Surveyors, foresters and soldiers on foot need to take a magnetic bearing on a distant mark, set it as a course, walk on it by day or night and lay it off on a map. They need a hand-held prismatic compass, in which the eye sees target and scale together. It is carried shut in a belt pouch, opened with cold or gloved hands, steadied on the thumb and used in rain, dust and mud. Its lid must stay at any angle. It has to be readable all night without radioactive material. It is sold for northern middle latitudes.

The maker is a small instrument works. It can machine, grind, press, cut sheet, form wire, mould, solder, heat-treat, plate and paint, and it has regular suppliers of castings, forgings, optics, seals, springs and fasteners.

| Need | Target or limit |
|---|---|
| Volume | 3,000 a year |
| Bearing error, sighted by hand | 0.5° at most |
| Earth's field | horizontal 20 µT or more; downward 35 to 55 µT |
| Time until the scale can be read | 5 s at most |
| Tilt at which the scale still turns freely | 5° |
| Pouch, inside | 100 × 75 × 40 mm |
| Mass, ready for use | 350 g at most |
| Sight line when laid on a map | 150 mm at least |
| Gloved thumb | 22 mm wide |
| Set course holds against | 5 N brushing the edge of the setting control |
| Temperature, in use and store | −40 to 70 °C, no leak |
| Press on any part that stands out | 30 N |
| Pull on the thumb hold | 100 N |
| Finger torque on any screw control | 0.25 N m |

The designer's answer:

**Half a degree in a pouch**

The bearing error and the pouch pull against each other. To read half a degree by naked eye I want about 1 mm per degree, which means a scale of 57 mm radius. That is a 115 mm card for a 75 mm pouch. So the card is small and the prism magnifies it. On a 35 mm card the one-degree ticks reach a radius of 17.3 mm and stand 0.3 mm apart. A lens face of 7.5 mm radius in glass of index 1.517 has a focal length of 14.5 mm, magnifies about 250/14.5 = 17 times and shows them some 5 mm apart.

The rest of the diameter grows outward from the card: a 36.6 mm bore, a seal, a ring of screws, a turning bezel of 59.4 mm, a 60 mm case and a 63 mm lid.

The sight is a 0.4 mm slit at the prism and a hairline in the upright lid, about 62 mm apart. An eye at the slit's edge aims wrong by 0.2/62 rad, or 0.185°. It also sees the hairline shifted on the scale, whose figures rise to the left, and that adds 0.185 × 14.5/17.3 = 0.155°, so 0.34° in all. A 1 mm slit would give 0.85°, far over the half degree. The price is a dimmer target at dusk, as the narrow slit passes only 40 % of the light of a 1 mm one. I carry the error into the check.

**A card that settles, and the liquid that comes with it**

A card in air swings for a long time unless the user catches it with a brake. I fill the bowl with kerosene instead, which damps without a control to work. The price is expansion. The 10.8 cm³, filled at 15 °C, changes by about 10,800 × 0.00087 × 55 = 520 mm³ each way.

I could leave a bubble. It would need 520 mm³ at filling and would double in the cold, enough for a 1 mm layer under the whole glass. So the bowl's foot is closed by a corrugated phosphor bronze diaphragm, 0.08 mm thick, with 1.5 mm of room above it and a vented space below. I estimate that it moves 1.2 mm, still to be tested.

The glass rests on a 2 mm fluorosilicone O-ring. The gland leaves 3.6 − 2 = 1.6 mm for the cord, a 20 % squeeze. Eight screws pull the sealing ring down metal to metal, so their torque doesn't set the squeeze.

The magnet is an iron-chromium-cobalt bar of 0.042 A m². In 20 µT, half a degree off north gives it only 0.042 × 20 × 10⁻⁶ × 0.0087 = 7.3 nN m to turn with. A plain steel bar of the same size would have half of that, and pivot friction would cost an estimated 0.3° instead of 0.15°. Hence also a sapphire cup on a steel point lapped to 0.07 mm radius. The card hangs below the point, so gravity levels it. A 0.04 g brass rider, slid along the magnet, cancels the dip. The glass lies 0.4 mm above the jewel and the cup is 0.75 mm deep, so the point stays in its cup upside down.

**Shell and bowl**

The sealed bowl needs thick metal for threads and grooves, and the case needs only a skin. One solid body would do both jobs but weigh too much. Even a separate case with 2 mm walls adds about 50 g to a compass of about 294 g, which takes nearly all the margin. So the case is a 1 mm drawn brass cup and the bowl a brass forging, turned where it seals. Its flange is 7.4 mm thick at the screw seats and 4.6 mm between them.

**Lid, sight line and focus**

The lid is drawn from 1.2 mm brass. It turns on a heavy slotted spring pin, tight in its knuckles, so it needs no catch. I estimate 165 to 390 N mm of friction, to be tested. At 180° the two hinge leaves meet face to face. Notches in the lid's tab and in the thumb ring then give a map line over 170 mm long.

The prism housing folds over the glass to read and folds out to shut the lid. It hinges on a slide head that rises 4 mm on two pins, because eyes differ. A bronze leaf spring presses on the pins and holds the setting, with about 6 N by estimate. If 30 N lands on the housing's end, 21.5 mm from the pins, each 2 mm spigot sees 30 × 21.5/2/0.785 = 410 MPa. Free-cutting brass would bend, so the pins are hard phosphor bronze.

**Holding the course**

The bezel carries an index that is set over the north mark. A spring wire in the sealing ring brakes it with about 36 N mm by estimate, but a 5 N brush at 29.7 mm gives 150 N mm. So I add a clamp screw that presses the bezel on the sealing ring. At a tenth of the finger torque it pushes with about 64 N, and 64 × 0.15 × (29.7 + 28.5) = 560 N mm. At the full 0.25 N m it pushes with 0.25/(0.13 × 0.003) = 640 N. That load shapes its bracket: a heel low on the case, one stainless screw, and bronze at about 290 MPa.

**Making 3,000 a year**

- Case and lid: blanked, drawn in two steps, stress-relieved and pierced. The case's mouth is then bored to take the bowl, and the lid's gaps are milled. Each is drawn at one wall thickness, with a round bottom corner.
- Hinge leaves, slide block, slide head and prism housing: milled from brass bar, with round inside corners and bores reamed in line. The sighting slit is cut with a 0.4 mm saw. The clamp bracket is milled from bronze.
- Pivot, clamp screw, slide pins, bushes, cap, sealing ring and bezel: turned. The pivot is then hardened and ground, and the bezel's rim is spun over its glass.
- Tab, prism cover, friction plate, lubber pin and card: cut flat by laser.
- Thumb ring and bezel wire: bent.
- Bought: glasses, prism, jewel, magnet, O-rings, screws, rivets and spring pins.

Index and night patch are cut from luminous film, and the sight grooves are filled with luminous paint. All of it is afterglow material. The north mark is still dark film in the model, and must become luminous too for a course at night.

**Order of assembly**

Lug and nut are soldered to the case, hinge and bushes to the lid, and both are painted. The magnet is held against one side of its recess in the card, where 0.1 mm of play could otherwise turn the scale's zero by 0.2°. The card is riveted to it like that and balanced. Diaphragm, pivot, card, lubber pin, O-ring, glass and sealing ring go into the bowl, which is filled under vacuum at 15 °C and plugged. The capsule is screwed into the case, and the bezel snaps on over its wire. Bracket, clamp and slide block follow, the block being tipped until the slide head lies on the lubber pin's line. Then come the prism, the glazed lid and its pin, and last the rubber foot ring.

**Check against the brief**

- Bearing error 0.5°: not shown, to be tested. At the worst place the slit's edge gives 0.34°, and pivot friction adds an estimated 0.15° in a 20 µT field: 0.34 + 0.15 = 0.49°. That leaves next to nothing for any other error, such as reading between the ticks or setting the hairline, so a centred eye and a light tap on the case still help. All errors have to be added up before release, and the slit narrowed if they exceed the limit. How well the target shows at dusk through the 0.4 mm slit has to be tested too.
- Field: met by calculation. The rider balances about 35 to 100 µT downward. Near the equator it must be left off, and in the south it goes on the other arm.
- Readable in 5 s: to be tested.
- Readable all night: not yet, as the north mark is dark; to be tested once it is luminous.
- Tilt 5°: met, 7°.
- Pouch: met, 89 × 63 × 34.6 mm with the thumb ring up.
- Mass: met, 285 g plus 9 g of kerosene.
- Map line: met, over 170 mm.
- Thumb: met across, 25 mm inside the ring. Between ring and block there are only 21 mm, and 19.6 mm higher up, enough if the thumb is flatter than it is wide; to be tested with gloves, and if they bind, the ring must be longer.
- Course against 5 N: met, 560 against 150 N mm.
- −40 to 70 °C without a leak: to be tested. At the ends of the tolerances the O-ring's squeeze runs from 13 to 27 %, wider than the 15 to 25 % I want, so the glass's thickness and the groove's depth must get closer tolerances.
- 30 N: not shown for the slide pins. Their 410 MPa is close under the 450 MPa or so at which hard phosphor bronze yields, and a press on the housing's corner adds to it, so they need thicker spigots or a stronger temper. The soldered hinge is to be tested.
- 100 N: about 170 to 200 MPa in the thumb ring's wire; to be tested with its block.
- 0.25 N m: the bracket holds by calculation at 290 MPa and its screw at about 310 MPa, as hard bronze and A4-70 steel both yield at about 450 MPa. The 1 mm case wall takes about 640 × 6.2/9.8 = 400 N under the heel; to be tested.
- Cold or gloved hands, rain, dust and mud: opening is to be tried with gloves. The bezel has no seal, so wet and grit can get between the glasses; it needs one, or a way to rinse and dry.
- 3,000 a year: the processes above suit it, but the hours per compass still have to be worked out.

Some weak spots stay open. There is no card lifter, so a hard knock can blunt the point. It needs a lifter or a sprung jewel, unless the buyer, still to be asked, expects no such knocks. The magnet must be kept from strong magnets. The lid's milled edges are painted square. In the slide block only 1.2 mm of brass lies between a pin's foot pocket and the spring's slot.

design.py (build123d, millimetres) builds the pieces and their assembly, and ends with product, the parts list, where each made piece names the folder of its shop programs. Its other words: bodies: what moves as one, the first standing still; joins: how the copies of a body hold; joints: a tree, each at 0 in the pose drawn; after: joints that move first; holds_by: the pair that keeps a setting, or hand, or load; lifted: off the floor for this move; stops: copies that meet at the end of a range; order: each copy with the way it comes from, and how far; show: about six seconds of the product at work; comes_out: pulls right out; in_place: wound, tied or threaded where it sits; yearly: how many are made in a year; spec: the ratings, loads, sizes and flows of such a product; turn: leaves its place by turning; tolerances: datums, sizes and fits that matter, by piece. Part 1 of 2:

FILE: design.py
"""Liquid prismatic marching compass, lid open flat and prism folded out."""
from math import acos, asin, cos, degrees, radians, sin, tan

from build123d import *


# Case
CASE_D, CASE_H, CASE_CORNER, SHEET = 60, 19.5, 2, 1
MOUTH_D, MOUTH_DEEP = 58.2, 6.5  # bored to take the bowl
FOOT_D, FOOT_BORE, FOOT_T = 53, 41, 1.5  # rubber ring under the case
VENT_D = 2  # lets the diaphragm breathe
M2, M2_CLEAR, PAN_D, PAN_H = 2, 2.2, 3.8, 1.3  # ISO 1580 slotted pan head
NUT_GAP = 0.06  # the block nut's head bridges the round wall
BA7, BA7_PITCH, BA7_CLEAR, CSK_D, CSK_RIM = 2.5, 0.48, 2.7, 4.4, 0.2  # BS 57 countersunk 7BA
M2_CORE, BA7_CORE, RUN_OUT = 1.6, 2.05, 0.8  # tap drills, and how far they go past the thread
FIX_Z, FIX_ANGLES, FIX_DEPTHS = 17.2, (30, 150, 270), (3.6, 3.6, 5)  # screws into the bowl, 1.5 d or more under the rim
CASE_R, CASE_TOP = CASE_D / 2, FOOT_T + CASE_H

# Bowl; it is full of kerosene, which is not drawn
COLLAR_D, COLLAR_T, SPIGOT_D, FLANGE_T = 59.6, 1, 58.1, 4.6
SEAT_T, SCALLOP_R, SCALLOP_W = 7.4, 25.7, 10  # the flange is left thicker where the case's screws enter it
SCALLOPS = ((66, 65), (174, 76), (290, 76))  # between those seats, as (start, sweep)
BOWL_D, BOWL_BORE, WELL, FLOOR_T = 41, 36.6, 10.3, 2  # outside and depths
GLASS_D, GLASS_T, GLASS_SEAT_D, GLASS_SEAT = 46, 2, 46.4, 2.25  # the glass floats on the O-ring
CORD, ORING_BORE, GLAND_R, GLAND_W, GLAND = 2, 40, 21.2, 2.6, 3.6  # groove for O-ring 40 x 2, squeezed 20 %
CHAMBER_D, CHAMBER_H, PORT_D, PORT_R, PORTS = 38, 1.5, 4.2, 5, 4  # room for the liquid to swell
TRAP_W, TRAP_H = 10, 1  # bubble trap: the chamber's roof is higher round its rim than at the ports
DIAPHRAGM_D, DIAPHRAGM_T, DIAPHRAGM_SEAT, SOLDER_GAP = 40, 0.08, 0.4, 0.05
WAVES, WAVE_FROM, WAVE_PITCH, WAVE_H, WAVE_R = 4, 4, 3.6, 0.5, 2  # the diaphragm's corrugations
PLUG_L, PLUG_DOWN, PLUG_SEAT, PLUG_SEAT_D, WASHER_D, WASHER_T = 2.5, 8.5, 20.3, 5, 4.5, 0.5  # filler
LUBBER_W, LUBBER_TIP = 0.4, 9
LEDGE_D, LEDGE, KEY_W, KEY_L, KEY_PLAY = 38.6, 2.6, 1.5, 0.4, 0.1  # the lubber pin's ring is keyed on a ledge
LIGHT_D, LIGHT_R, LIGHT_SPREAD = 4.2, 26.1, 7  # holes that lighten the flange
LIGHT_PAIRS, LIGHT_SINGLE = (0, 90, 180, 225, 315), 135
NIGHT_W, NIGHT_L, NIGHT_R, FILM = 10, 5, 14.5, 0.3  # luminous patch under the card
BOWL_TOP = CASE_TOP + COLLAR_T
BOWL_H = WELL + FLOOR_T + CHAMBER_H + DIAPHRAGM_SEAT
FLOOR_Z = BOWL_TOP - WELL

# Sealing ring
RING_D, RING_BORE, RING_T, RING_BEVEL = 57, 38, 2.2, 1
RING_SCREWS, RING_PCD = 8, 51
RING_SCREW_L = 6.35  # 1/4 inch
RING_TOP = BOWL_TOP + RING_T

# Card
CARD_D, CARD_T, CARD_Z, NORTH = 35, 0.8, 15.3, 207
TICK_W, FINE_TICK_W, TICK_DEEP = 0.2, 0.12, 0.1  # vee cuts, filled black and drawn square
INNER_SCALE, INNER_FIVES = (10.8, 13), 11.8
OUTER_SCALE, OUTER_TENS = (16.5, 17.3), 16
CARD_CIRCLES = (9.2, 13, 14.8)
MARK_BASE, MARK_TIP, MARK_W = 4.2, 8.6, 4.2
CAP_D, CAP_T, CAP_H = 7.8, 0.5, 3.3
CAP_BOSS_D, CAP_BOSS_H, CAP_NECK_D = 4.6, 2.5, 3.2
CAP_STEM_D, CAP_BORE, CAP_BORE_TOP, CAP_LIP_D, CAP_LIP_T = 3.96, 3, 1, 5, 0.4  # hollow rivet
JEWEL_D, JEWEL_H, JEWEL_DOME = 2, 1.4, 0.2
JEWEL_CUP, CUP_R, JEWEL_PRESS = 0.75, 0.15, 0.02
MAGNET_L, MAGNET_W, MAGNET_T, MAGNET_EYE, MAGNET_HOLE = 30, 3, 0.8, 7, 4.1
CARD_HOLE, RECESS, RECESS_L, RECESS_W, RECESS_EYE = 4, 0.2, 30.4, 3.1, 8  # keys the magnet to the scale's zero
RIDER_L, RIDER_T, RIDER_R, RIDER_PLAY = 1.6, 0.5, 6, 0.1  # balances the dip; short, to slide close to the eye
PIVOT_D, PIVOT_PRESS, PIVOT_BARB, PIVOT_COLLAR_D, PIVOT_COLLAR_H = 2, 0.02, 0.015, 3, 1
NEEDLE_D, POINT_R, POINT_L = 1.2, 0.07, 1.5  # the point is lapped to a ball
CARD_TOP, MAGNET_DROP = CARD_Z + CARD_T, MAGNET_T - RECESS
JEWEL_Z = CARD_TOP + CAP_H - JEWEL_H
POINT_Z = JEWEL_Z + JEWEL_CUP

# Bezel and clamp
BEZEL_D, BEZEL_H, BEZEL_BORE = 59.4, 4.5, 57.15
BEZEL_KNURL = 1.4  # middle of the knurled band, from the top; it is drawn smooth
INDEX_D, INDEX_T, INDEX_SEAT_D = 58, 1.2, 58.3  # clear index glass
LIP_BORE, LIP_T, SHELF_T = 56.6, 0.4, 0.5  # the rim is spun over the glass, which lies on a shelf
WIRE_D, WIRE_Z, WIRE_GROOVE, WIRE_DEEP, WIRE_GAP = 0.8, 1, 0.9, 0.9, 10  # open spring ring in the sealing ring
LOBES, LOBE_BITE, CATCH, LEAD_IN = 4, 0.3, 0.25, 0.45  # its lobes brake the bezel, which snaps over them
PATCH_W, PATCH_FROM, PATCH_TO, PATCH_LINE, PATCH_ANGLE = 8, 19.2, 27.4, 2.2, 45
CLAMP_ANGLE, CLAMP_Z = 45, 23.4
BOSS_D, BRACKET_T = 7, 3.5
BRACKET_W, BRACKET_SCREW_L, BRACKET_TAP = 9.4, 7.9, 4.4  # screwed through to the bowl
HEEL_D, HEEL_DROP = 6, 16  # bears where the case's bottom backs the wall
KNOB_D, KNOB_T, KNOB_DOME, NECK_D, NECK_L = 11.4, 2, 0.6, 5.6, 0.4
KNURLS, KNURL_DEEP = 48, 0.25
CLAMP_D, CLAMP_PITCH, CLAMP_L, TIP_D, RELIEF_W = 3, 0.5, 4.2, 2.3, 0.9  # M3
BRACKET_HOLE = CLAMP_Z - FIX_Z
INDEX_Z = BEZEL_H - LIP_T - INDEX_T

# Lid and its hinge
HINGE_Y, HINGE_Z, HINGE_L = 33, 23, 24
KNUCKLE_R, KNUCKLE_MID, KNUCKLE_PLAY = 2, 8.4, 0.1
LEAF_GAP, LUG_LEAF_H, LID_LEAF_FOOT = 2.3, 11, 9.5  # the lid's leaf reaches round its shoulder
LEAF_PIN_D, LEAF_PIN_L, LUG_PIN_Z, LID_PIN_Z = 1.5, 2.6, 15, 18.8  # place the leaves on their walls
PIN_D, PIN_SLOT, HEAVY_WALL, LIGHT_WALL = 2, 0.2, 0.4, 0.2  # ISO 8752 and ISO 13337 spring pins
PIN_TIGHT = 0.04  # drawn so much over their holes; free, they are 0.3 over
LID_D, LID_H, LID_T = 63, 10.5, 1.2  # half-hard strip
LID_CORNER, LID_FLAT, LID_SLOPE = 1.3, 22, 16
WINDOW_D, PANE_D, PANE_T = 35.4, 37.2, 1.5
FRAME_D, FRAME_H, FRAME_SCREW_X = 39, 2.5, 20.6
FRAME_SEAT_D, FRAME_REBATE, CUSHION_BORE, CUSHION = 37.6, 1.9, 35.5, 1  # the ring clamps the glass through an O-ring
BUSH_D, BUSH_RISE, BUSH_HEAD_D, BUSH_HEAD_H = 3, 0.4, 4.4, 0.9  # takes the screw
THREAD_HOLE_D, THREAD_HOLE_Y = 1.2, 20.5  # for a thread, should the glass break
GAP_W, TONGUE_W, TONGUE_Y, RELIEF_Y = 17, 14.6, 28.6, 26.6
NOTCH_W, NOTCH_DEEP = 10, 5.4
TAB_W, TAB_L, TAB_END_R, TAB_NOTCH = 16.2, 23, 25, 0.8
TAB_T, TAB_FOOT, TAB_BEND = 1.5, 6.6, 29.4  # riveted to the lid's outside
RIVET_D, RIVET_GRIP, RIVET_HEAD_D, RIVET_HEAD_H = 1.5, 2.8, 2.6, 0.9
RIVET_X, RIVET_UP = 3.7, 4.6
SIGHT_R, SIGHT_DEEP, LID_SIGHT, TAB_SIGHT = 0.75, 0.3, (0.8, 5.2), 8.8  # filled with luminous paint
HAIR_W, HAIR_DEEP = 0.2, 0.02  # etched, and filled black
LID_R, FRAME_Z = LID_D / 2, LID_T + BUSH_RISE
CROWN = Location((0, LID_FLAT, 0), (LID_SLOPE, 0, 0))  # the tab's seat on the lid; its y runs up the slope
TAB_UP = (TAB_BEND - LID_FLAT) / cos(radians(LID_SLOPE))

# Prism and its slide
PRISM_Y, PRISM_Z, PRISM_W = -32.8, 28.7, 15.2
PRISM_KNUCKLE_R, PRISM_MID, PRISM_PLAY, PRISM_PIN_L = 1.5, 5.6, 0.03, 14
BOX_FROM, BOX_TO, BOX_RAISE, LENS_D, LENS_MOUTH = 10.8, 21, 0.4, 5.5, 7.5
PRISM, POCKET, CHANNEL, PRISM_ROUND = 7, 7.3, 7.1, 1.6  # the channel centres the lens
PRISM_TOP = 6.2  # the lens's light ends at this edge, where the eyehole runs into the slit: card below, target above
LENS_CURVE, LENS_RISE = 7.5, 0.5  # focal length 14.5, sharp at half the slide's travel
BOX_FLOOR, VANE_T, VANE_H, EYE_D, SIGHT_SLIT = 3, 1.2, 14.4, 3.2, 0.4  # the vane swings clear of the thumb ring
COVER_T, COVER_FROM, COVER_L = 0.8, 2.4, 7.4  # it stays below the prism's top
COVER_SCREW_X, COVER_SCREW_AT, COVER_SCREW_DEEP = 5.4, 5, 3
HEAD_W, HEAD_BACK, HEAD_LIP, HEAD_CORNER, FOCUS = 16, 2.5, 5.5, 1, 4  # a nail lifts it by the lip
SLIDE_X, SLIDE_Y, SLIDE_BORE, SLIDE_PLAY = 5, -33.3, 2.4, 0.04  # the pins stand 1.5 d inside the edges of block and head
SLIDE_HOLE, SLIDE_PRESS, SLIDE_GRIP = 2, 0.02, 3.9  # the pins are pressed in to their shoulders
FOOT_GUIDE, SLIDE_FOOT_Z, SLIDE_FOOT_H, REAM_SHORT = 3.2, 7, 2.4, 0.5  # their feet guide too, and stop the slide
BLOCK_W, BLOCK_T, BAR_Z = 19.2, 5.4, 7.8  # its underside stops the thumb ring
CHEEK_T = 1.5  # under the head, the block stands forward round the pins
LUG_W, LUG_H, BLOCK_FOOT = 6.6, 5.6, 1.8  # carries the thumb ring
PAD_T, PAD_GAP = 1, 0.8  # rubber that brakes the thumb ring
PLATE_T, PLATE_W, PLATE_BITE, PLATE_ROOM = 0.6, 4.4, 0.3, 0.15  # a leaf spring that the pins bend by the bite
PLATE_FOOT, PLATE_TOP, ARM_H, LOWER_SCREW_Z = 7.6, 21.6, 2.3, 9.6
SINK_D, SINK, NUT_SINK = 4.2, 1.4, 0.8  # recesses for the upper screw's head and the nut's spigot
BLOCK_TOP = HINGE_Z
SLIDE_D, SLIDE_STOP = SLIDE_BORE - SLIDE_PLAY, SLIDE_FOOT_Z + SLIDE_FOOT_H + FOCUS
PLATE_Y = SLIDE_Y - SLIDE_D / 2 + PLATE_BITE
LENS_FACE = PRISM_KNUCKLE_R + BOX_RAISE
SEAT_Y, SEAT_Z = -BOX_FROM - VANE_T, LENS_FACE - BOX_FLOOR  # corner in which the prism sits
EYE_Z = SEAT_Z - PRISM_TOP + EYE_D / 2
SLOPE = Location((0, SEAT_Y, SEAT_Z - POCKET), (135, 0, 0))  # the cover's seat; its y runs up the slope

# Thumb ring
LOOP_WIRE, LOOP_R, LOOP_CORNER, LOOP_TILT = 3, 14, 6, 37
LOOP_FLAT, LOOP_GAP, LOOP_NOTCH = 4.6, 0.3, 0.7
LOOP_Y, LOOP_Z = -CASE_R - LOOP_WIRE / 2, BLOCK_FOOT + LUG_H / 2
PAD_Y = LOOP_Y - LOOP_WIRE / 2 - PAD_GAP
LOOP_TURN = 90 - degrees(acos(LOOP_FLAT / (LOOP_R - LOOP_CORNER)))
LOOP_CENTRE = LOOP_CORNER + (LOOP_R - LOOP_CORNER) * cos(radians(LOOP_TURN))

UP = (Align.CENTER, Align.CENTER, Align.MIN)
DOWN = (Align.CENTER, Align.CENTER, Align.MAX)
CUT = Mode.SUBTRACT


def radial(angle, r, z):
    """A place on a round wall, with its z pointing outward."""
    return Rot(0, 0, angle) * Pos(r, 0, z) * Rot(0, 90, 0)


def polar(angle, r):
    return r * cos(radians(angle)), r * sin(radians(angle))


def section(*points):
    """Half section of a round piece, as (radius, height) points."""
    with BuildSketch(Plane.XZ) as half:
        Polygon(*points, align=None)
    return half.sketch


def disc(d, t, bore=0):
    with BuildPart() as p:
        Cylinder(d / 2, t, align=UP)
        if bore:
            Hole(bore / 2)
    return p.part


def cup_form(d, high, wall, corner, flat, slope=0):
    """The outside of a drawn cup that stands on z = 0; its bottom is flat to a radius, and rises from there."""
    with BuildPart() as p:
        with BuildSketch(Plane.XZ) as s:
            Polygon((0, 0), (flat, 0), (d / 2, (d / 2 - flat) * tan(radians(slope))), (d / 2, high), (0, high), align=None)
            fillet(s.vertices().group_by(Axis.X)[-1].sort_by(Axis.Y)[0], corner + wall)
            if slope:
                fillet(s.vertices().sort_by_distance((flat, 0, 0))[0], 4 * wall)
        revolve(axis=Axis.Z)
    return p.part


def cup(d, high, wall, *shape):
    with BuildPart() as p:
        add(cup_form(d, high, wall, *shape))
        offset(amount=-wall, openings=p.faces().sort_by(Axis.Z)[-1])
    return p.part


RING_HOLES = [polar(360 / RING_SCREWS * (i + 0.5), RING_PCD / 2) for i in range(RING_SCREWS)]
LIGHT_HOLES = [polar(a + way * LIGHT_SPREAD, LIGHT_R) for a in LIGHT_PAIRS for way in (-1, 1)] + [polar(LIGHT_SINGLE, LIGHT_R)]
PORT_HOLES = [polar(360 / PORTS * (i + 0.5), PORT_R) for i in range(PORTS)]
LID_FORM = LID_D, LID_H, LID_T, LID_CORNER, LID_FLAT, LID_SLOPE
LID_KNUCKLES = ((-HINGE_L / 2, -KNUCKLE_MID / 2 - KNUCKLE_PLAY), (KNUCKLE_MID / 2 + KNUCKLE_PLAY, HINGE_L / 2))
LID_NOTCHES = ((-90, HINGE_L + 0.4, LEAF_GAP + 0.1), (-CLAMP_ANGLE, NOTCH_W, NOTCH_DEEP))
LEAF_HOLE, BUSH_HOLE = LEAF_PIN_D + SOLDER_GAP, BUSH_D + 2 * SOLDER_GAP
CASE_HOLES = [*[(a, FIX_Z, M2_CLEAR) for a in FIX_ANGLES], (CLAMP_ANGLE, FIX_Z, BA7_CLEAR), (270, LOWER_SCREW_Z, BUSH_HOLE),
              (90, LUG_PIN_Z, LEAF_HOLE)]
BOWL_THREADS = [(a, M2, M2_CORE, deep) for a, deep in zip(FIX_ANGLES, FIX_DEPTHS)] + [(CLAMP_ANGLE, BA7, BA7_CORE, BRACKET_TAP)]
FRAME_HOLES = [(-FRAME_SCREW_X, 0), (FRAME_SCREW_X, 0)]
SLIDE_HOLES = [(-SLIDE_X, SLIDE_Y), (SLIDE_X, SLIDE_Y)]
HEAD_HOLES = [(x, y - PRISM_Y) for x, y in SLIDE_HOLES]
BRACKET_ROUNDS = [(0, BOSS_D / 2), (BRACKET_HOLE, BRACKET_W / 2), (HEEL_DROP, HEEL_D / 2)]


def make_friction_ring():
    return disc(FOOT_D, FOOT_T, FOOT_BORE)


def make_diaphragm(d=DIAPHRAGM_D, t=DIAPHRAGM_T):
    """The face of its rim that is soldered is z = 0; the corrugations hang below."""
    waves = [(WAVE_FROM + i * WAVE_PITCH / 2, -WAVE_H * (i % 2)) for i in range(2 * WAVES + 1)]
    with BuildPart() as p:
        with BuildSketch(Plane.XZ):
            with BuildLine():
                FilletPolyline((0, 0), *waves, (d / 2, 0), radius=WAVE_R)
                offset(amount=t, side=Side.RIGHT)
            make_face()
        revolve(axis=Axis.Z)
    return p.part


def make_leaf_pin():
    return disc(LEAF_PIN_D, LEAF_PIN_L)


def make_case():
    with BuildPart() as p:
        add(cup(CASE_D, CASE_H, SHEET, CASE_CORNER, CASE_R))
        with Locations((0, 0, CASE_H)):
            Cylinder(MOUTH_D / 2, MOUTH_DEEP, align=DOWN, mode=CUT)
        Hole(VENT_D / 2)
        for angle, z, d in CASE_HOLES:
            with Locations(radial(angle, CASE_R, z - FOOT_T)):
                Cylinder(d / 2, 4 * SHEET, mode=CUT)
    return p.part


def make_bowl():
    """Its top face is z = 0."""
    with BuildPart() as p:
        for d, h in ((COLLAR_D, COLLAR_T), (SPIGOT_D, SEAT_T), (BOWL_D, BOWL_H)):
            Cylinder(d / 2, h, align=DOWN)
        chamfer(p.edges().filter_by_position(Axis.Z, -SEAT_T, -SEAT_T).sort_by(SortBy.RADIUS)[-1], 0.4)
        with BuildSketch(Plane.XY.offset(-FLANGE_T)):
            for start, angle in SCALLOPS:
                SlotArc(CenterArc((0, 0), SCALLOP_R, start, angle, mode=Mode.PRIVATE), SCALLOP_W)
        extrude(amount=FLANGE_T - SEAT_T, mode=CUT)
        for d, h in ((GLASS_SEAT_D, GLASS_SEAT), (LEDGE_D, LEDGE), (BOWL_BORE, WELL)):
            Cylinder(d / 2, h, align=DOWN, mode=CUT)
        with Locations((0, 0, -GLAND)):
            add(disc(2 * GLAND_R + GLAND_W, GLAND, 2 * GLAND_R - GLAND_W), mode=CUT)
        with Locations((0, LEDGE_D / 2, 0)):  # keyway for the lubber pin
            Box(KEY_W, GLAND_W, LEDGE, align=DOWN, mode=CUT)
        with Locations((0, 0, -BOWL_H)):
            Cylinder(DIAPHRAGM_D / 2 + SOLDER_GAP, DIAPHRAGM_SEAT, align=UP, mode=CUT)
            Cylinder(CHAMBER_D / 2, DIAPHRAGM_SEAT + CHAMBER_H, align=UP, mode=CUT)
        with Locations((0, 0, -WELL - FLOOR_T)):
            add(disc(CHAMBER_D, TRAP_H, CHAMBER_D - 2 * TRAP_W), mode=CUT)
        Hole(PIVOT_D / 2)
        for places, d in ((PORT_HOLES, PORT_D), (LIGHT_HOLES, LIGHT_D), (RING_HOLES, BA7)):
            with Locations(*places):
                Hole(d / 2)
        for angle, d, core, deep in BOWL_THREADS:
            with Locations(radial(angle, SPIGOT_D / 2, FIX_Z - BOWL_TOP)):
                Cylinder(d / 2, deep, align=DOWN, mode=CUT)
                Cylinder(core / 2, deep + RUN_OUT, align=DOWN, mode=CUT)
        with Locations(radial(0, PLUG_SEAT, -PLUG_DOWN)):
            Cylinder(PLUG_SEAT_D / 2, 1, align=UP, mode=CUT)
            Cylinder(M2 / 2, PLUG_L, align=DOWN, mode=CUT)
    return p.part


def make_sealing_ring():
    with BuildPart() as p:
        add(disc(RING_D, RING_T, RING_BORE))
        inner, outer = p.edges().group_by(Axis.Z)[-1].sort_by(SortBy.RADIUS)
        chamfer(inner, RING_BEVEL)
        chamfer(outer, 0.3)
        with Locations((0, 0, WIRE_Z - WIRE_GROOVE / 2)):
            add(disc(CASE_D, WIRE_GROOVE, RING_D - 2 * WIRE_DEEP), mode=CUT)
        with Locations(*[(x, y, RING_T) for x, y in RING_HOLES]):
            CounterSinkHole(BA7_CLEAR / 2, CSK_D / 2 + CSK_RIM, counter_sink_angle=90)
    return p.part


def make_lubber_pin():
    """A pointer in one piece with the ring that centres it and the key that aims it."""
    with BuildPart() as p:
        with BuildSketch():
            Circle((LEDGE_D - KEY_PLAY) / 2)
            Circle(BOWL_BORE / 2, mode=CUT)
            with Locations((0, LEDGE_D / 2)):
                Rectangle(KEY_W - KEY_PLAY, 2 * KEY_L)
                Rectangle(LUBBER_W, LEDGE_D / 2 - LUBBER_TIP, align=(Align.CENTER, Align.MAX))
        extrude(amount=LUBBER_W)
    return p.part


def make_night_patch():
    with BuildPart() as p:
        with BuildSketch():
            RectangleRounded(NIGHT_W, NIGHT_L, 1)
        extrude(amount=FILM)
    return p.part


def pivot_stem():
    """Half section of the pressed stem, with its lead-in and barb."""
    r = (PIVOT_D + PIVOT_PRESS) / 2
    return [(r - 0.2, -FLOOR_T), (r, 0.2 - FLOOR_T), (r, -0.4), (r + PIVOT_BARB, -0.2), (r, -0.2), (r, 0)]


def make_pivot():
    tall = POINT_Z - FLOOR_Z
    with BuildPart() as p:
        with BuildSketch(Plane.XZ):
            with BuildLine():
                ball = JernArc((0, tall), (1, 0), POINT_R, -70)
                Polyline((0, tall), (0, -FLOOR_T), *pivot_stem(), (PIVOT_COLLAR_D / 2, 0), (PIVOT_COLLAR_D / 2, PIVOT_COLLAR_H),
                         (NEEDLE_D / 2, PIVOT_COLLAR_H + 1), (NEEDLE_D / 2, tall - POINT_L), ball @ 1)
            make_face()
        revolve(axis=Axis.Z)
    return p.part

def ticks():
    """Each tick of the card as (angle, from radius, to radius, width)."""
    inner = [(a, INNER_FIVES if a % 10 else INNER_SCALE[0], INNER_SCALE[1], TICK_W) for a in range(0, 360, 5)]
    return inner + [(a, OUTER_SCALE[0] if a % 10 else OUTER_TENS, OUTER_SCALE[1], FINE_TICK_W) for a in range(360)]

def make_card():
    with BuildPart() as p:
        add(disc(CARD_D, CARD_T, CARD_HOLE))
        with BuildSketch():
            SlotOverall(RECESS_L, RECESS_W)
            Circle(RECESS_EYE / 2)
        extrude(amount=RECESS, mode=CUT)
        with BuildSketch(Plane.XY.offset(CARD_T)):
            for r in reversed(CARD_CIRCLES):
                Circle(r + FINE_TICK_W / 2)
                Circle(r - FINE_TICK_W / 2, mode=CUT)
            add([Rot(0, 0, a) * Pos((r0 + r1) / 2, 0) * Face.make_rect(r1 - r0, w) for a, r0, r1, w in ticks()])
        extrude(amount=-TICK_DEEP, mode=CUT)
    return p.part


def make_north_mark():
    with BuildPart() as p:
        with BuildSketch():
            Polygon((MARK_BASE, -MARK_W / 2), (MARK_TIP, 0), (MARK_BASE, MARK_W / 2), align=None)
        extrude(amount=FILM)
    return p.part


def make_cap(lip_d=CAP_LIP_D, lip_t=CAP_LIP_T):
    """Its flange lies on z = 0; the lip is rolled over under the magnet."""
    with BuildPart() as p:
        for d, h in ((CAP_D, CAP_T), (CAP_BOSS_D, CAP_BOSS_H), (CAP_NECK_D, CAP_H)):
            Cylinder(d / 2, h, align=UP)
        chamfer(p.edges().filter_by_position(Axis.Z, CAP_BOSS_H, CAP_BOSS_H).sort_by(SortBy.RADIUS)[-1], 0.3)
        Cylinder(CAP_STEM_D / 2, CARD_T + MAGNET_DROP, align=DOWN)
        with Locations((0, 0, -CARD_T - MAGNET_DROP)):
            Cylinder(lip_d / 2, lip_t, align=DOWN)
        Hole(JEWEL_D / 2)
        with Locations((0, 0, CAP_BORE_TOP)):
            Cylinder(CAP_BORE / 2, 2 * CAP_H, align=DOWN, mode=CUT)
    return p.part


def make_jewel():
    r = (JEWEL_D + JEWEL_PRESS) / 2
    with BuildPart() as p:
        with BuildSketch(Plane.XZ):
            with BuildLine():
                cup_end = JernArc((0, JEWEL_CUP), (1, 0), CUP_R, -45) @ 1
                side = Polyline(cup_end, (cup_end.X + cup_end.Y, 0), (r - 0.1, 0), (r, 0.2), (r, JEWEL_H - JEWEL_DOME))
                dome = TangentArc((0, JEWEL_H + JEWEL_DOME), side @ 1, tangent=(1, 0))
                Line(dome @ 0, (0, JEWEL_CUP))
            make_face()
        revolve(axis=Axis.Z)
    return p.part


def make_magnet():
    with BuildPart() as p:
        with BuildSketch() as s:
            SlotOverall(MAGNET_L, MAGNET_W)
            Circle(MAGNET_EYE / 2)
            fillet(s.vertices().filter_by(lambda v: abs(v.X) < MAGNET_EYE / 2 and abs(v.Y) > 1), 1)
            Circle(MAGNET_HOLE / 2, mode=CUT)
        extrude(amount=MAGNET_T)
    return p.part


def make_rider():
    """A channel that slides along the magnet; z = 0 is its underside."""
    wide, high = MAGNET_W + RIDER_PLAY + 2 * RIDER_T, 2 * RIDER_T + MAGNET_DROP - 0.05
    with BuildPart() as p:
        with BuildSketch(Plane.YZ):
            with Locations((0, high)):
                RectangleRounded(wide, 2 * high, 2 * RIDER_T)
                RectangleRounded(wide - 2 * RIDER_T, 2 * (high - RIDER_T), RIDER_T, mode=CUT)
                Rectangle(wide, high, align=(Align.CENTER, Align.MIN), mode=CUT)
        extrude(amount=RIDER_L / 2, both=True)
    return p.part


def make_bezel(lip_bore=LIP_BORE, lip_t=LIP_T):
    with BuildPart() as p:
        add(disc(BEZEL_D, INDEX_Z + INDEX_T, LIP_BORE))
        Cylinder(BEZEL_BORE / 2, INDEX_Z - SHELF_T, align=UP, mode=CUT)
        chamfer(p.edges().group_by(Axis.Z)[0].sort_by(SortBy.RADIUS)[0], LEAD_IN)
        with Locations((0, 0, WIRE_Z)):
            Cylinder(BEZEL_BORE / 2 + CATCH, WIRE_GROOVE, mode=CUT)
        with Locations((0, 0, INDEX_Z)):
            Cylinder(INDEX_SEAT_D / 2, INDEX_T, align=UP, mode=CUT)
        with Locations((0, 0, INDEX_Z + INDEX_T)):
            add(disc(BEZEL_D, lip_t, lip_bore))
        chamfer(p.edges().group_by(Axis.Z)[-1].sort_by(SortBy.RADIUS)[-1], 0.2)
    return p.part


def wire_bends():
    """Where the free wire starts, on the x axis at the top of a lobe, and its bends as (radius, angle)."""
    low, high, turn = RING_D / 2 - WIRE_DEEP + WIRE_D / 2, BEZEL_BORE / 2 + CATCH + LOBE_BITE - WIRE_D / 2, 180 / LOBES
    half = cos(radians(turn / 2))
    inset = (high - low) / (2 - 2 * half)
    lobe, side = (high - inset, turn), (low + inset, turn)
    return high, [(lobe[0], turn / 2), *[side, lobe] * (LOBES - 1), side, (lobe[0], turn / 2 - WIRE_GAP)]


def make_bezel_wire():
    start, bends = wire_bends()
    with BuildPart() as p:
        with BuildLine() as path:
            at, way = (start, 0), (0, 1)
            for r, angle in bends:
                arc = JernArc(at, way, r, angle)
                at, way = arc @ 1, arc % 1
        with BuildSketch(Plane.XZ):
            with Locations((start, 0)):
                Circle(WIRE_D / 2)
        sweep(path=path.line)
    return p.part


def make_index_patch():
    with BuildPart() as p:
        with BuildSketch() as s:
            Circle(PATCH_TO)
            Circle(PATCH_FROM, mode=CUT)
            Rectangle(CASE_R, PATCH_W, align=(Align.MIN, Align.CENTER), mode=Mode.INTERSECT)
            fillet(s.vertices().filter_by(lambda v: v.X > PATCH_TO - 1 and abs(v.Y) > 1), 2)
            with Locations((PATCH_FROM, 0)):
                Rectangle(2 * PATCH_LINE, FILM, mode=CUT)
        extrude(amount=FILM)
    return p.part


def bracket_flank():
    """One side of the outline: the ends of the two straights that join boss, wide middle and heel."""
    points = []
    for (x0, r0), (x1, r1) in zip(BRACKET_ROUNDS, BRACKET_ROUNDS[1:]):
        x, y = polar(90 + degrees(asin((r1 - r0) / (x1 - x0))), 1)
        points += [(x0 + r0 * x, r0 * y), (x1 + r1 * x, r1 * y)]
    return points


def make_clamp_bracket():
    """The clamp screw's axis is z, pointing out from the case wall; the foot lies toward +x."""
    flank = bracket_flank()
    with BuildPart() as p:
        with BuildSketch(Plane.XY.offset(BRACKET_T)):
            Polygon(*[(x, -y) for x, y in flank], *flank[::-1], align=None)
            for x, r in BRACKET_ROUNDS:
                with Locations((x, 0)):
                    Circle(r)
        extrude(amount=-BRACKET_T - 1)
        with Locations(Pos(0, 0, -CASE_R) * Rot(0, 90, 0)):
            Cylinder(CASE_R, CASE_D, mode=CUT)
        Hole(CLAMP_D / 2)
        with Locations((BRACKET_HOLE, 0, BRACKET_T)):
            CounterSinkHole(BA7_CLEAR / 2, CSK_D / 2 + CSK_RIM, counter_sink_angle=90)
    return p.part


def make_clamp_screw():
    """Its tip is z = 0."""
    knob, relief = CLAMP_L + NECK_L, CLAMP_L - RELIEF_W
    with BuildPart() as p:
        with BuildSketch(Plane.XZ):
            with BuildLine():
                stem = Polyline((0, knob + KNOB_T + KNOB_DOME), (0, 0), (TIP_D / 2, 0), (CLAMP_D / 2, 0.4), (CLAMP_D / 2, relief),
                                (TIP_D / 2, relief), (TIP_D / 2, CLAMP_L), (NECK_D / 2, CLAMP_L))
                neck = TangentArc(stem @ 1, (NECK_D / 2 + NECK_L, knob), tangent=(0, 1))
                rim = Polyline(neck @ 1, (KNOB_D / 2 - 0.3, knob), (KNOB_D / 2, knob + 0.3), (KNOB_D / 2, knob + KNOB_T))
                TangentArc(stem @ 0, rim @ 1, tangent=(1, 0))
            make_face()
        revolve(axis=Axis.Z)
        with BuildSketch(Plane.XY.offset(knob)):  # serrated rim
            with PolarLocations(KNOB_D / 2, KNURLS):
                RegularPolygon(KNURL_DEEP, 4)
        extrude(amount=KNOB_T + KNOB_DOME, mode=CUT)
    return p.part


def hinge_leaf(wall, high, foot, knuckles, pin_z):
    """A leaf that hangs under the hinge's axis (x), its back hollowed to the wall that it is soldered to."""
    with BuildPart() as p:
        with Locations((0, 0, -LEAF_GAP)):
            Box(HINGE_L, foot, high - LEAF_GAP, align=(Align.CENTER, Align.MAX, Align.MAX))
        with Locations(radial(90, 0, pin_z - HINGE_Z)):
            Hole(LEAF_HOLE / 2)
        for x0, x1 in knuckles:
            with BuildSketch(Plane.YZ.offset(x0)):
                Circle(KNUCKLE_R)
                Rectangle(KNUCKLE_R, LEAF_GAP, align=(Align.MAX, Align.MAX))
                Circle(PIN_D / 2, mode=CUT)
            extrude(amount=x1 - x0)
        add(Pos(0, -HINGE_Y, -high) * wall, mode=CUT)
    return p.part


def make_hinge_lug():
    with BuildPart() as p:
        add(hinge_leaf(disc(CASE_D, LUG_LEAF_H), LUG_LEAF_H, HINGE_L / 2, [(-KNUCKLE_MID / 2, KNUCKLE_MID / 2)], LUG_PIN_Z))
        with BuildSketch(Plane.XZ):  # the sight line
            with Locations((0, KNUCKLE_R - SIGHT_DEEP + 1)):
                RegularPolygon(1, 4)
        extrude(amount=KNUCKLE_R, both=True, mode=CUT)
    return p.part


def make_lid_hinge():
    return hinge_leaf(cup_form(LID_D, LID_H + KNUCKLE_R, *LID_FORM[2:]), LID_H, LID_LEAF_FOOT, LID_KNUCKLES, LID_PIN_Z)


def spring_pin(length, wall):
    """As it sits in its holes, along x."""
    with BuildPart() as p:
        Cylinder((PIN_D + PIN_TIGHT) / 2, length, rotation=(0, 90, 0))
        chamfer(p.edges().filter_by(GeomType.CIRCLE), wall / 2)
        Cylinder(PIN_D / 2 - wall, length, rotation=(0, 90, 0), mode=CUT)
        Box(length, PIN_D, PIN_SLOT, align=(Align.CENTER, Align.MAX, Align.CENTER), mode=CUT)
    return p.part


def slide_pin_outline():
    """As (radius, height) from the foot upward, the floor being z = 0."""
    foot, shank, spigot = (FOOT_GUIDE - SLIDE_PLAY) / 2, SLIDE_D / 2, (SLIDE_HOLE + SLIDE_PRESS) / 2
    neck, top = SLIDE_FOOT_Z + SLIDE_FOOT_H, BLOCK_TOP + SLIDE_GRIP
    return [(foot, SLIDE_FOOT_Z), (foot, neck - REAM_SHORT - 0.3), (foot - 0.12, neck - REAM_SHORT - 0.1), (foot - 0.12, neck), (shank, neck),
            (shank, BLOCK_TOP), (spigot, BLOCK_TOP), (spigot, top - 0.4), (spigot - 0.15, top)]


def make_slide_pin():
    outline = slide_pin_outline()
    with BuildPart() as p:
        revolve(section((0, SLIDE_FOOT_Z), *outline, (0, outline[-1][1])), Axis.Z)
    return p.part


def sight_line(start, end):
    """The room of a round groove along y, in a face on z = 0."""
    with BuildPart() as p:
        with BuildSketch():
            with Locations((0, (start + end) / 2)):
                SlotCenterToCenter(end - start, 2 * SIGHT_R, rotation=90)
            split(bisect_by=Plane.YZ)
        revolve(axis=Axis.Y)
    return Pos(0, 0, SIGHT_R - SIGHT_DEEP) * p.part


def make_lid():
    """It stands on its outer face, the tab toward +y."""
    with BuildPart() as p:
        add(cup(*LID_FORM))
        with BuildSketch():
            Circle(WINDOW_D / 2)
            with Locations((0, RELIEF_Y)):
                Rectangle(GAP_W, LID_R, align=(Align.CENTER, Align.MIN))
                Rectangle(TONGUE_W, TONGUE_Y - RELIEF_Y, align=(Align.CENTER, Align.MIN), mode=CUT)
            with Locations(*FRAME_HOLES):
                Circle(BUSH_HOLE / 2)
            with GridLocations(0, 2 * THREAD_HOLE_Y, 1, 2):
                Circle(THREAD_HOLE_D / 2)
        extrude(amount=LID_H, mode=CUT)
        for angle, wide, deep in LID_NOTCHES:
            with Locations(radial(angle, LID_R, LID_H)):
                Box(2 * deep, wide, 10, mode=CUT)
        with Locations(radial(270, LID_R, LID_PIN_Z - HINGE_Z + LID_H)):
            Cylinder(LEAF_HOLE / 2, 4 * LID_T, mode=CUT)
        with Locations(*[CROWN * Pos(x, RIVET_UP) for x in (-RIVET_X, RIVET_X)]):
            Cylinder(RIVET_D / 2 + 0.05, 4 * LID_T, mode=CUT)
        with Locations(CROWN * Pos(0, 0, LID_T)):
            add(sight_line(*LID_SIGHT), mode=CUT)
    return p.part


def tab_blade(start):
    with BuildSketch() as s:
        with Locations((0, start)):
            Rectangle(TAB_W, 2 * TAB_L, align=(Align.CENTER, Align.MIN))
        with Locations((0, TAB_L - TAB_END_R)):
            Circle(TAB_END_R, mode=Mode.INTERSECT)
        fillet(s.vertices().filter_by(lambda v: v.Y > TAB_L / 2 and abs(v.X) > 1), 0.6)
        with Locations((0, TAB_L)):
            RegularPolygon(TAB_NOTCH, 4, mode=CUT)
    return s.sketch


def tab_foot(end):
    with BuildSketch() as s:
        with Locations((0, -TAB_FOOT)):
            Rectangle(TAB_W, TAB_FOOT + end, align=(Align.CENTER, Align.MIN))
        fillet(s.vertices().group_by(Axis.Y)[0], 2)
        with Locations(*[(x, RIVET_UP - TAB_UP) for x in (-RIVET_X, RIVET_X)]):
            Circle(RIVET_D / 2 + 0.05, mode=CUT)
    return s.sketch


def make_tab():
    """Blade and foot meet on the x axis; the face toward the prism is z = 0."""
    bend = 2 * TAB_T * tan(radians(LID_SLOPE / 2))
    with BuildPart() as p:
        extrude(tab_blade(bend), -TAB_T)
        extrude(Rot(LID_SLOPE, 0, 0) * tab_foot(-bend), -TAB_T)
        revolve(p.faces().filter_by(Plane.XZ).sort_by(Axis.Y)[0], Axis((0, bend, -2 * TAB_T), (1, 0, 0)), LID_SLOPE)
        add(sight_line(TAB_SIGHT, TAB_L), mode=CUT)
    return p.part


def make_hairline():
    """The black filling of the etched line; it comes with the glass."""
    with BuildPart() as p:
        Box(HAIR_W, PANE_D - HAIR_W, HAIR_DEEP, align=DOWN)
    return p.part


def make_window_glass():
    with BuildPart() as p:
        add(disc(PANE_D, PANE_T))
        with Locations((0, 0, PANE_T)):  # etched hairline
            Box(HAIR_W, PANE_D, HAIR_DEEP, align=DOWN, mode=CUT)
    return p.part


def window_ring_blank():
    with BuildSketch() as s:
        Circle(FRAME_D / 2)
        SlotCenterToCenter(2 * FRAME_SCREW_X, PAN_D)  # ears under the screws' heads
        Circle(WINDOW_D / 2, mode=CUT)
    return s.sketch


def make_window_ring():
    with BuildPart() as p:
        extrude(window_ring_blank(), FRAME_H)
        Cylinder(FRAME_SEAT_D / 2, FRAME_REBATE, align=UP, mode=CUT)
        with Locations(*FRAME_HOLES):
            Hole(M2_CLEAR / 2)
    return p.part


def make_window_bush():
    with BuildPart() as p:
        Cylinder(BUSH_HEAD_D / 2, BUSH_HEAD_H, align=DOWN)
        Cylinder(BUSH_D / 2, FRAME_Z, align=UP)
        Hole(M2 / 2)
    return p.part


def make_slide_block():
    """It lies as on the case: the compass's axis is z, the floor z = 0."""
    with BuildPart() as p:
        with BuildSketch(Plane.XZ.offset(CASE_R - 2)):
            for wide, z0, z1 in ((BLOCK_W, BAR_Z, BLOCK_TOP), (LUG_W, BLOCK_FOOT, BAR_Z)):
                with Locations((0, z0)):
                    Rectangle(wide, z1 - z0, align=(Align.CENTER, Align.MIN))
        extrude(amount=BLOCK_T + 2)
        with Locations((0, -CASE_R - BLOCK_T, BAR_Z)):
            Box(HEAD_W, CHEEK_T, BLOCK_TOP - BAR_Z, align=(Align.CENTER, Align.MAX, Align.MIN))
        Cylinder(CASE_R, 2 * BLOCK_TOP, mode=CUT)
        with Locations(*SLIDE_HOLES):
            for d, z in ((SLIDE_BORE, BLOCK_TOP), (FOOT_GUIDE - 0.2, SLIDE_STOP), (FOOT_GUIDE, SLIDE_STOP - REAM_SHORT)):
                Cylinder(d / 2, z, align=UP, mode=CUT)
        with BuildSketch(Plane.XZ.offset(-PLATE_Y)):  # room for the friction plate; its cross groove bares the pins
            with Locations((0, PLATE_TOP + PLATE_ROOM)):
                Rectangle(BLOCK_W, ARM_H + 2 * PLATE_ROOM, align=(Align.CENTER, Align.MAX))
                RectangleRounded(PLATE_W + 2 * PLATE_ROOM, PLATE_TOP - PLATE_FOOT + 2 * PLATE_ROOM, 1.3, align=(Align.CENTER, Align.MAX))
        extrude(amount=BLOCK_T, mode=CUT)
        with Locations((0, PAD_Y, LOOP_Z)):
            Box(LUG_W, 2 * LOOP_WIRE, LOOP_WIRE + 0.1, align=(Align.CENTER, Align.MIN, Align.CENTER), mode=CUT)
        with Locations(radial(270, -PLATE_Y, FIX_Z)):
            CounterBoreHole(M2_CLEAR / 2, SINK_D / 2, SINK)
        with Locations(radial(270, CASE_R, LOWER_SCREW_Z)):
            Hole(M2_CLEAR / 2)
            Cylinder(BUSH_HOLE / 2, 2 * NUT_SINK, mode=CUT)
    return p.part


def make_friction_plate():
    """A tee, screwed down at its foot; y is the height."""
    with BuildPart() as p:
        with BuildSketch() as s:
            with Locations((0, PLATE_TOP)):
                RectangleRounded(PRISM_W, ARM_H, 0.6, align=(Align.CENTER, Align.MAX))
                RectangleRounded(PLATE_W, PLATE_TOP - PLATE_FOOT, 1.2, align=(Align.CENTER, Align.MAX))
            fillet([s.vertices().sort_by_distance((x, PLATE_TOP - ARM_H, 0))[0] for x in (-PLATE_W / 2, PLATE_W / 2)], 0.4)
            with Locations((0, LOWER_SCREW_Z)):
                Circle(M2_CLEAR / 2, mode=CUT)
        extrude(amount=PLATE_T)
    return p.part


def make_ring_pad():
    with BuildPart() as p:
        Box(LUG_W - 0.4, LOOP_WIRE - 0.2, PAD_T, align=UP)
    return p.part


def make_slide_head():
    """The prism's hinge is its x axis."""
    with BuildPart() as p:
        with BuildSketch(Plane.XY.offset(-PRISM_KNUCKLE_R)):
            with Locations((0, HEAD_BACK)):
                RectangleRounded(HEAD_W, HEAD_BACK + HEAD_LIP, HEAD_CORNER, align=(Align.CENTER, Align.MAX))
        extrude(amount=BLOCK_TOP + PRISM_KNUCKLE_R - PRISM_Z)
        with BuildSketch(Plane.YZ):
            Circle(PRISM_KNUCKLE_R)
            Rectangle(2 * PRISM_KNUCKLE_R, PRISM_KNUCKLE_R, align=(Align.CENTER, Align.MAX))
            Circle(PIN_D / 2, mode=CUT)
        extrude(amount=PRISM_MID / 2, both=True)
        with Locations(*HEAD_HOLES):
            Hole(SLIDE_HOLE / 2)
    return p.part

def make_prism_housing():
    """Its hinge is the x axis; it lies folded out, lens upward."""
    r = PRISM_KNUCKLE_R
    with BuildPart() as p:
        with BuildSketch(Plane.YZ):
            Circle(r)
            Polygon((0, r), (-BOX_FROM, r), (-BOX_FROM, LENS_FACE), (-BOX_TO, LENS_FACE), (-BOX_TO, SEAT_Z), (SEAT_Y - POCKET, SEAT_Z),
                    (SEAT_Y, SEAT_Z - POCKET), (SEAT_Y, LENS_FACE - VANE_H), (-BOX_FROM, LENS_FACE - VANE_H), (-BOX_FROM, -r), (0, -r), align=None)
            Circle(PIN_D / 2, mode=CUT)
            with Locations((-r, r - SIGHT_DEEP + 1)):
                RegularPolygon(1, 4, mode=CUT)
        extrude(amount=PRISM_W / 2, both=True)
        fillet(p.edges().filter_by(Axis.Z).group_by(Axis.Y)[0], 1)
        Box(PRISM_MID + 2 * PRISM_PLAY, 2 * r + 0.4, 3 * r, mode=CUT)
        with BuildSketch(Plane.XY.offset(SEAT_Z)):  # the prism's channel
            with Locations((0, SEAT_Y)):
                RectangleRounded(CHANNEL, 2 * PRISM, PRISM_ROUND, align=(Align.CENTER, Align.MAX))
        extrude(amount=-VANE_H, mode=CUT)
        with Locations((0, SEAT_Y - PRISM / 2, LENS_FACE)):
            CounterSinkHole(LENS_D / 2, LENS_MOUTH / 2, BOX_FLOOR, 120)
        with BuildSketch(Plane.XZ.offset(BOX_FROM)):  # eyehole and sighting slit
            with Locations((0, EYE_Z)):
                Circle(EYE_D / 2)
                Rectangle(SIGHT_SLIT, VANE_H, align=(Align.CENTER, Align.MAX))
        extrude(amount=VANE_T, mode=CUT)
        with Locations(*[SLOPE * Pos(x, COVER_SCREW_AT) for x in (-COVER_SCREW_X, COVER_SCREW_X)]):
            Cylinder(M2 / 2, COVER_SCREW_DEEP, align=DOWN, mode=CUT)
            Cylinder(M2_CORE / 2, COVER_SCREW_DEEP + RUN_OUT, align=DOWN, mode=CUT)
    return p.part


def make_prism():
    """Its square edge is the x axis; the face on z = 0 is ground convex."""
    with BuildPart() as p:
        with BuildSketch(Plane.YZ):
            Polygon((0, 0), (-PRISM, 0), (0, -PRISM), align=None)
        extrude(amount=PRISM / 2, both=True)
        with BuildSketch():
            RectangleRounded(PRISM, 2 * PRISM, PRISM_ROUND, align=(Align.CENTER, Align.MAX))
        extrude(amount=-PRISM_TOP, mode=Mode.INTERSECT)
        with Locations((0, -PRISM / 2, LENS_RISE - LENS_CURVE)):
            Sphere(LENS_CURVE, arc_size1=degrees(asin(1 - LENS_RISE / LENS_CURVE)), align=None)
    return p.part


def make_prism_cover():
    with BuildPart() as p:
        with BuildSketch():
            with Locations((0, COVER_FROM)):
                RectangleRounded(PRISM_W, COVER_L, 0.8, align=(Align.CENTER, Align.MIN))
            with Locations((-COVER_SCREW_X, COVER_SCREW_AT), (COVER_SCREW_X, COVER_SCREW_AT)):
                Circle(M2_CLEAR / 2, mode=CUT)
        extrude(amount=COVER_T)
    return p.part


def make_thumb_ring():
    """Its straight ends lie on the x axis, the loop toward -y."""
    with BuildPart() as p:
        with BuildLine() as path:
            end = Line((LOOP_GAP / 2, 0), (LOOP_FLAT, 0))
            for r, angle in ((LOOP_CORNER, LOOP_TURN), (LOOP_R, 360 - 2 * LOOP_TURN), (LOOP_CORNER, LOOP_TURN)):
                end = JernArc(end @ 1, end % 1, r, -angle)
            Line(end @ 1, (-LOOP_GAP / 2, 0))
        with BuildSketch(Plane.YZ.offset(LOOP_GAP / 2)):
            Circle(LOOP_WIRE / 2)
        sweep(path=path.line)
        with BuildSketch(Plane.XZ.offset(LOOP_CENTRE + LOOP_R)):  # sighting notch
            with Locations((0, LOOP_WIRE / 2 - LOOP_NOTCH + 1)):
                RegularPolygon(1, 4)
        extrude(amount=LOOP_WIRE, both=True, mode=CUT)
    return p.part


def pan_screw(length):
    with BuildPart() as p:
        Cylinder(PAN_D / 2, PAN_H, align=UP)
        fillet(p.edges().group_by(Axis.Z)[-1], 0.7 * PAN_H)
        with Locations((0, 0, PAN_H)):
            Box(PAN_D, 0.5, PAN_H, mode=CUT)
        Cylinder(M2 / 2, length, align=DOWN)
    return p.part


def countersunk_screw(length):
    r, head = BA7 / 2, CSK_D / 2
    with BuildPart() as p:
        revolve(section((0, 0), (head, 0), (head, -CSK_RIM), (r, r - head - CSK_RIM), (r, -length), (0, -length)), Axis.Z)
        Box(CSK_D, 0.6, 1.2, mode=CUT)
    return p.part


def make_rivet():
    with BuildPart() as p:
        with BuildSketch(Plane.XZ):
            with BuildLine():
                r, head, grip = RIVET_D / 2, RIVET_HEAD_D / 2, RIVET_GRIP
                shank = Polyline((head, 0), (r, 0), (r, -grip), (head, -grip))
                top = TangentArc((0, RIVET_HEAD_H), shank @ 0, tangent=(1, 0))
                tail = TangentArc((0, -grip - RIVET_HEAD_H), shank @ 1, tangent=(1, 0))
                Line(top @ 0, tail @ 0)
            make_face()
        revolve(axis=Axis.Z)
    return p.part


def o_ring(bore, cord):
    with BuildPart() as p:
        Torus((bore + cord) / 2, cord / 2)
    return p.part


CARD = Pos(0, 0, CARD_Z) * Rot(0, 0, NORTH)
LID = Pos(0, 2 * HINGE_Y, HINGE_Z - LID_H)
HINGE = Pos(0, HINGE_Y, HINGE_Z)
HOUSING = Pos(0, PRISM_Y, PRISM_Z)
SLOT_ANGLES = (0, 0, 0, -55, -5, -35, -40, -50)

if __name__ == "__main__":
    ring_screw, rivet, slide_pin = countersunk_screw(RING_SCREW_L), make_rivet(), make_slide_pin()
    short_screw, case_screw, window_screw, block_screw = pan_screw(3), pan_screw(4), pan_screw(5), pan_screw(8)
    bush, leaf_pin = make_window_bush(), make_leaf_pin()
    assembly = Compound(children=[
        Pos(0, 0, FOOT_T) * make_case(),  # Case-1
        Pos(0, 0, 0) * make_friction_ring(),  # Friction ring-1
        HINGE * make_hinge_lug(),  # Hinge lug-1
        radial(90, CASE_R - SHEET, LUG_PIN_Z) * leaf_pin,  # Leaf pin-1
        radial(CLAMP_ANGLE, CASE_R, CLAMP_Z) * make_clamp_bracket(),  # Clamp bracket-1
        radial(CLAMP_ANGLE, CASE_R + BRACKET_T, FIX_Z) * countersunk_screw(BRACKET_SCREW_L),  # Bracket screw-1
        radial(CLAMP_ANGLE, BEZEL_D / 2, CLAMP_Z) * make_clamp_screw(),  # Clamp screw-1
        Pos(0, 0, BOWL_TOP) * make_bowl(),  # Bowl-1
        *[radial(a, CASE_R, FIX_Z) * case_screw for a in FIX_ANGLES[:2]],  # Case screw
        Pos(0, 0, BOWL_TOP - BOWL_H + DIAPHRAGM_SEAT) * make_diaphragm(),  # Diaphragm-1
        radial(0, PLUG_SEAT, BOWL_TOP - PLUG_DOWN) * disc(WASHER_D, WASHER_T, M2_CLEAR),  # Fibre washer-1
        radial(0, PLUG_SEAT + WASHER_T, BOWL_TOP - PLUG_DOWN) * pan_screw(PLUG_L),  # Filler plug-1
        Pos(0, 0, FLOOR_Z) * make_pivot(),  # Pivot-1
        Pos(0, -NIGHT_R, FLOOR_Z) * make_night_patch(),  # Night patch-1
        Pos(0, 0, BOWL_TOP - LEDGE) * make_lubber_pin(),  # Lubber pin-1
        CARD * make_card(),  # Card-1
        CARD * Pos(0, 0, CARD_T) * make_north_mark(),  # North mark-1
        CARD * Pos(0, 0, CARD_T) * make_cap(),  # Cap-1
        Pos(0, 0, JEWEL_Z) * make_jewel(),  # Jewel-1
        CARD * Pos(0, 0, -MAGNET_DROP) * make_magnet(),  # Magnet-1
        CARD * Pos(-RIDER_R, 0, -MAGNET_DROP - 2 * RIDER_T) * make_rider(),  # Rider-1
        Pos(0, 0, BOWL_TOP - (GLAND + GLASS_T) / 2) * o_ring(ORING_BORE, CORD),  # O-ring-1
        Pos(0, 0, BOWL_TOP - GLASS_T) * disc(GLASS_D, GLASS_T),  # Sealing glass-1
        Pos(0, 0, BOWL_TOP) * make_sealing_ring(),  # Sealing ring-1
        *[Pos(x, y, RING_TOP) * Rot(0, 0, a) * ring_screw for (x, y), a in zip(RING_HOLES, SLOT_ANGLES)],  # Ring screw
        Pos(0, 0, BOWL_TOP + WIRE_Z) * make_bezel_wire(),  # Bezel wire-1
        Pos(0, 0, BOWL_TOP) * make_bezel(),  # Bezel-1
        Pos(0, 0, BOWL_TOP + INDEX_Z) * disc(INDEX_D, INDEX_T),  # Index glass-1
        Pos(0, 0, BOWL_TOP + INDEX_Z - FILM) * Rot(0, 0, PATCH_ANGLE) * make_index_patch(),  # Index patch-1
        LID * make_lid(),  # Lid-1
        HINGE * Rot(0, 0, 180) * make_lid_hinge(),  # Lid hinge-1
        radial(90, 2 * HINGE_Y - LID_R + LID_T - LEAF_PIN_L, LID_PIN_Z) * leaf_pin,  # Leaf pin-2
        HINGE * spring_pin(HINGE_L, HEAVY_WALL),  # Hinge pin-1
        LID * CROWN * Pos(0, TAB_UP) * Rot(-LID_SLOPE, 0, 0) * make_tab(),  # Tab-1
        *[LID * CROWN * Pos(x, RIVET_UP, RIVET_GRIP - TAB_T) * rivet for x in (-RIVET_X, RIVET_X)],  # Tab rivet
        LID * Pos(0, 0, LID_T) * make_window_glass(),  # Window glass-1
        LID * Pos(0, 0, LID_T + PANE_T) * make_hairline(),  # Hairline-1
        LID * Pos(0, 0, (LID_T + PANE_T + FRAME_Z + FRAME_REBATE) / 2) * o_ring(CUSHION_BORE, CUSHION),  # Window cushion-1
        *[LID * Pos(x, y, 0) * bush for x, y in FRAME_HOLES],  # Window bush
        LID * Pos(0, 0, FRAME_Z) * make_window_ring(),  # Window ring-1
        *[LID * Pos(x, y, FRAME_Z + FRAME_H) * Rot(0, 0, 60) * window_screw for x, y in FRAME_HOLES],  # Window screw
        Pos(0, 0, 0) * make_slide_block(),  # Slide block-1
        Pos(0, PLATE_Y, 0) * Rot(90, 0, 0) * make_friction_plate(),  # Friction plate-1
        radial(270, -PLATE_Y - SINK, FIX_Z) * block_screw,  # Block screw-1
        radial(270, PLATE_T - PLATE_Y, LOWER_SCREW_Z) * block_screw,  # Block screw-2
        radial(270, CASE_R - SHEET - NUT_GAP, LOWER_SCREW_Z) * bush,  # Block nut-1
        Pos(0, PAD_Y, LOOP_Z) * Rot(-90, 0, 0) * make_ring_pad(),  # Ring pad-1
        Pos(0, LOOP_Y, LOOP_Z) * Rot(-LOOP_TILT, 0, 0) * make_thumb_ring(),  # Thumb ring-1
        HOUSING * make_slide_head(),  # Slide head-1
        *[Pos(x, y, 0) * slide_pin for x, y in SLIDE_HOLES],  # Slide pin
        HOUSING * make_prism_housing(),  # Prism housing-1
        HOUSING * spring_pin(PRISM_PIN_L, LIGHT_WALL),  # Prism pin-1
        HOUSING * Pos(0, SEAT_Y, SEAT_Z) * make_prism(),  # Prism-1
        HOUSING * SLOPE * make_prism_cover(),  # Prism cover-1
        *[HOUSING * SLOPE * Pos(x, COVER_SCREW_AT, COVER_T) * short_screw for x in (-COVER_SCREW_X, COVER_SCREW_X)],  # Cover screw
    ])


def made(name, material, finish, **more):
    return {name: {"folder": name.lower().replace(" ", "_"), "material": material, "finish": finish, **more}}


def thread(male, d, pitch, z0, z1):
    return {"male": male, "d": d, "pitch": pitch, "from": [0, 0, z0], "to": [0, 0, z1]}


def screw(name, kind, d, pitch, length, finish, start=0, material="brass C260"):
    return {name: {"bought": f"{kind} x {length}, {material}, thread lock", "material": material, "finish": finish,
                   "threads": [thread(True, d, pitch, -start, -length)]}}


def pin(name, standard, length, duty):
    return {name: {"bought": f"slotted spring pin {standard} {PIN_D} x {length}, {duty} duty, A4", "material": "stainless steel 316", "flexible": True}}


def glass(name, kind):
    return {name: {"bought": kind, "material": "glass", "finish": "clear"}}


def copies(name, count=2):
    return [f"{name}-{i + 1}" for i in range(count)]


def put(what, way=(0, 0, 1)):
    return {"put": [what] if isinstance(what, str) else what, "from": way, "travel": 40}
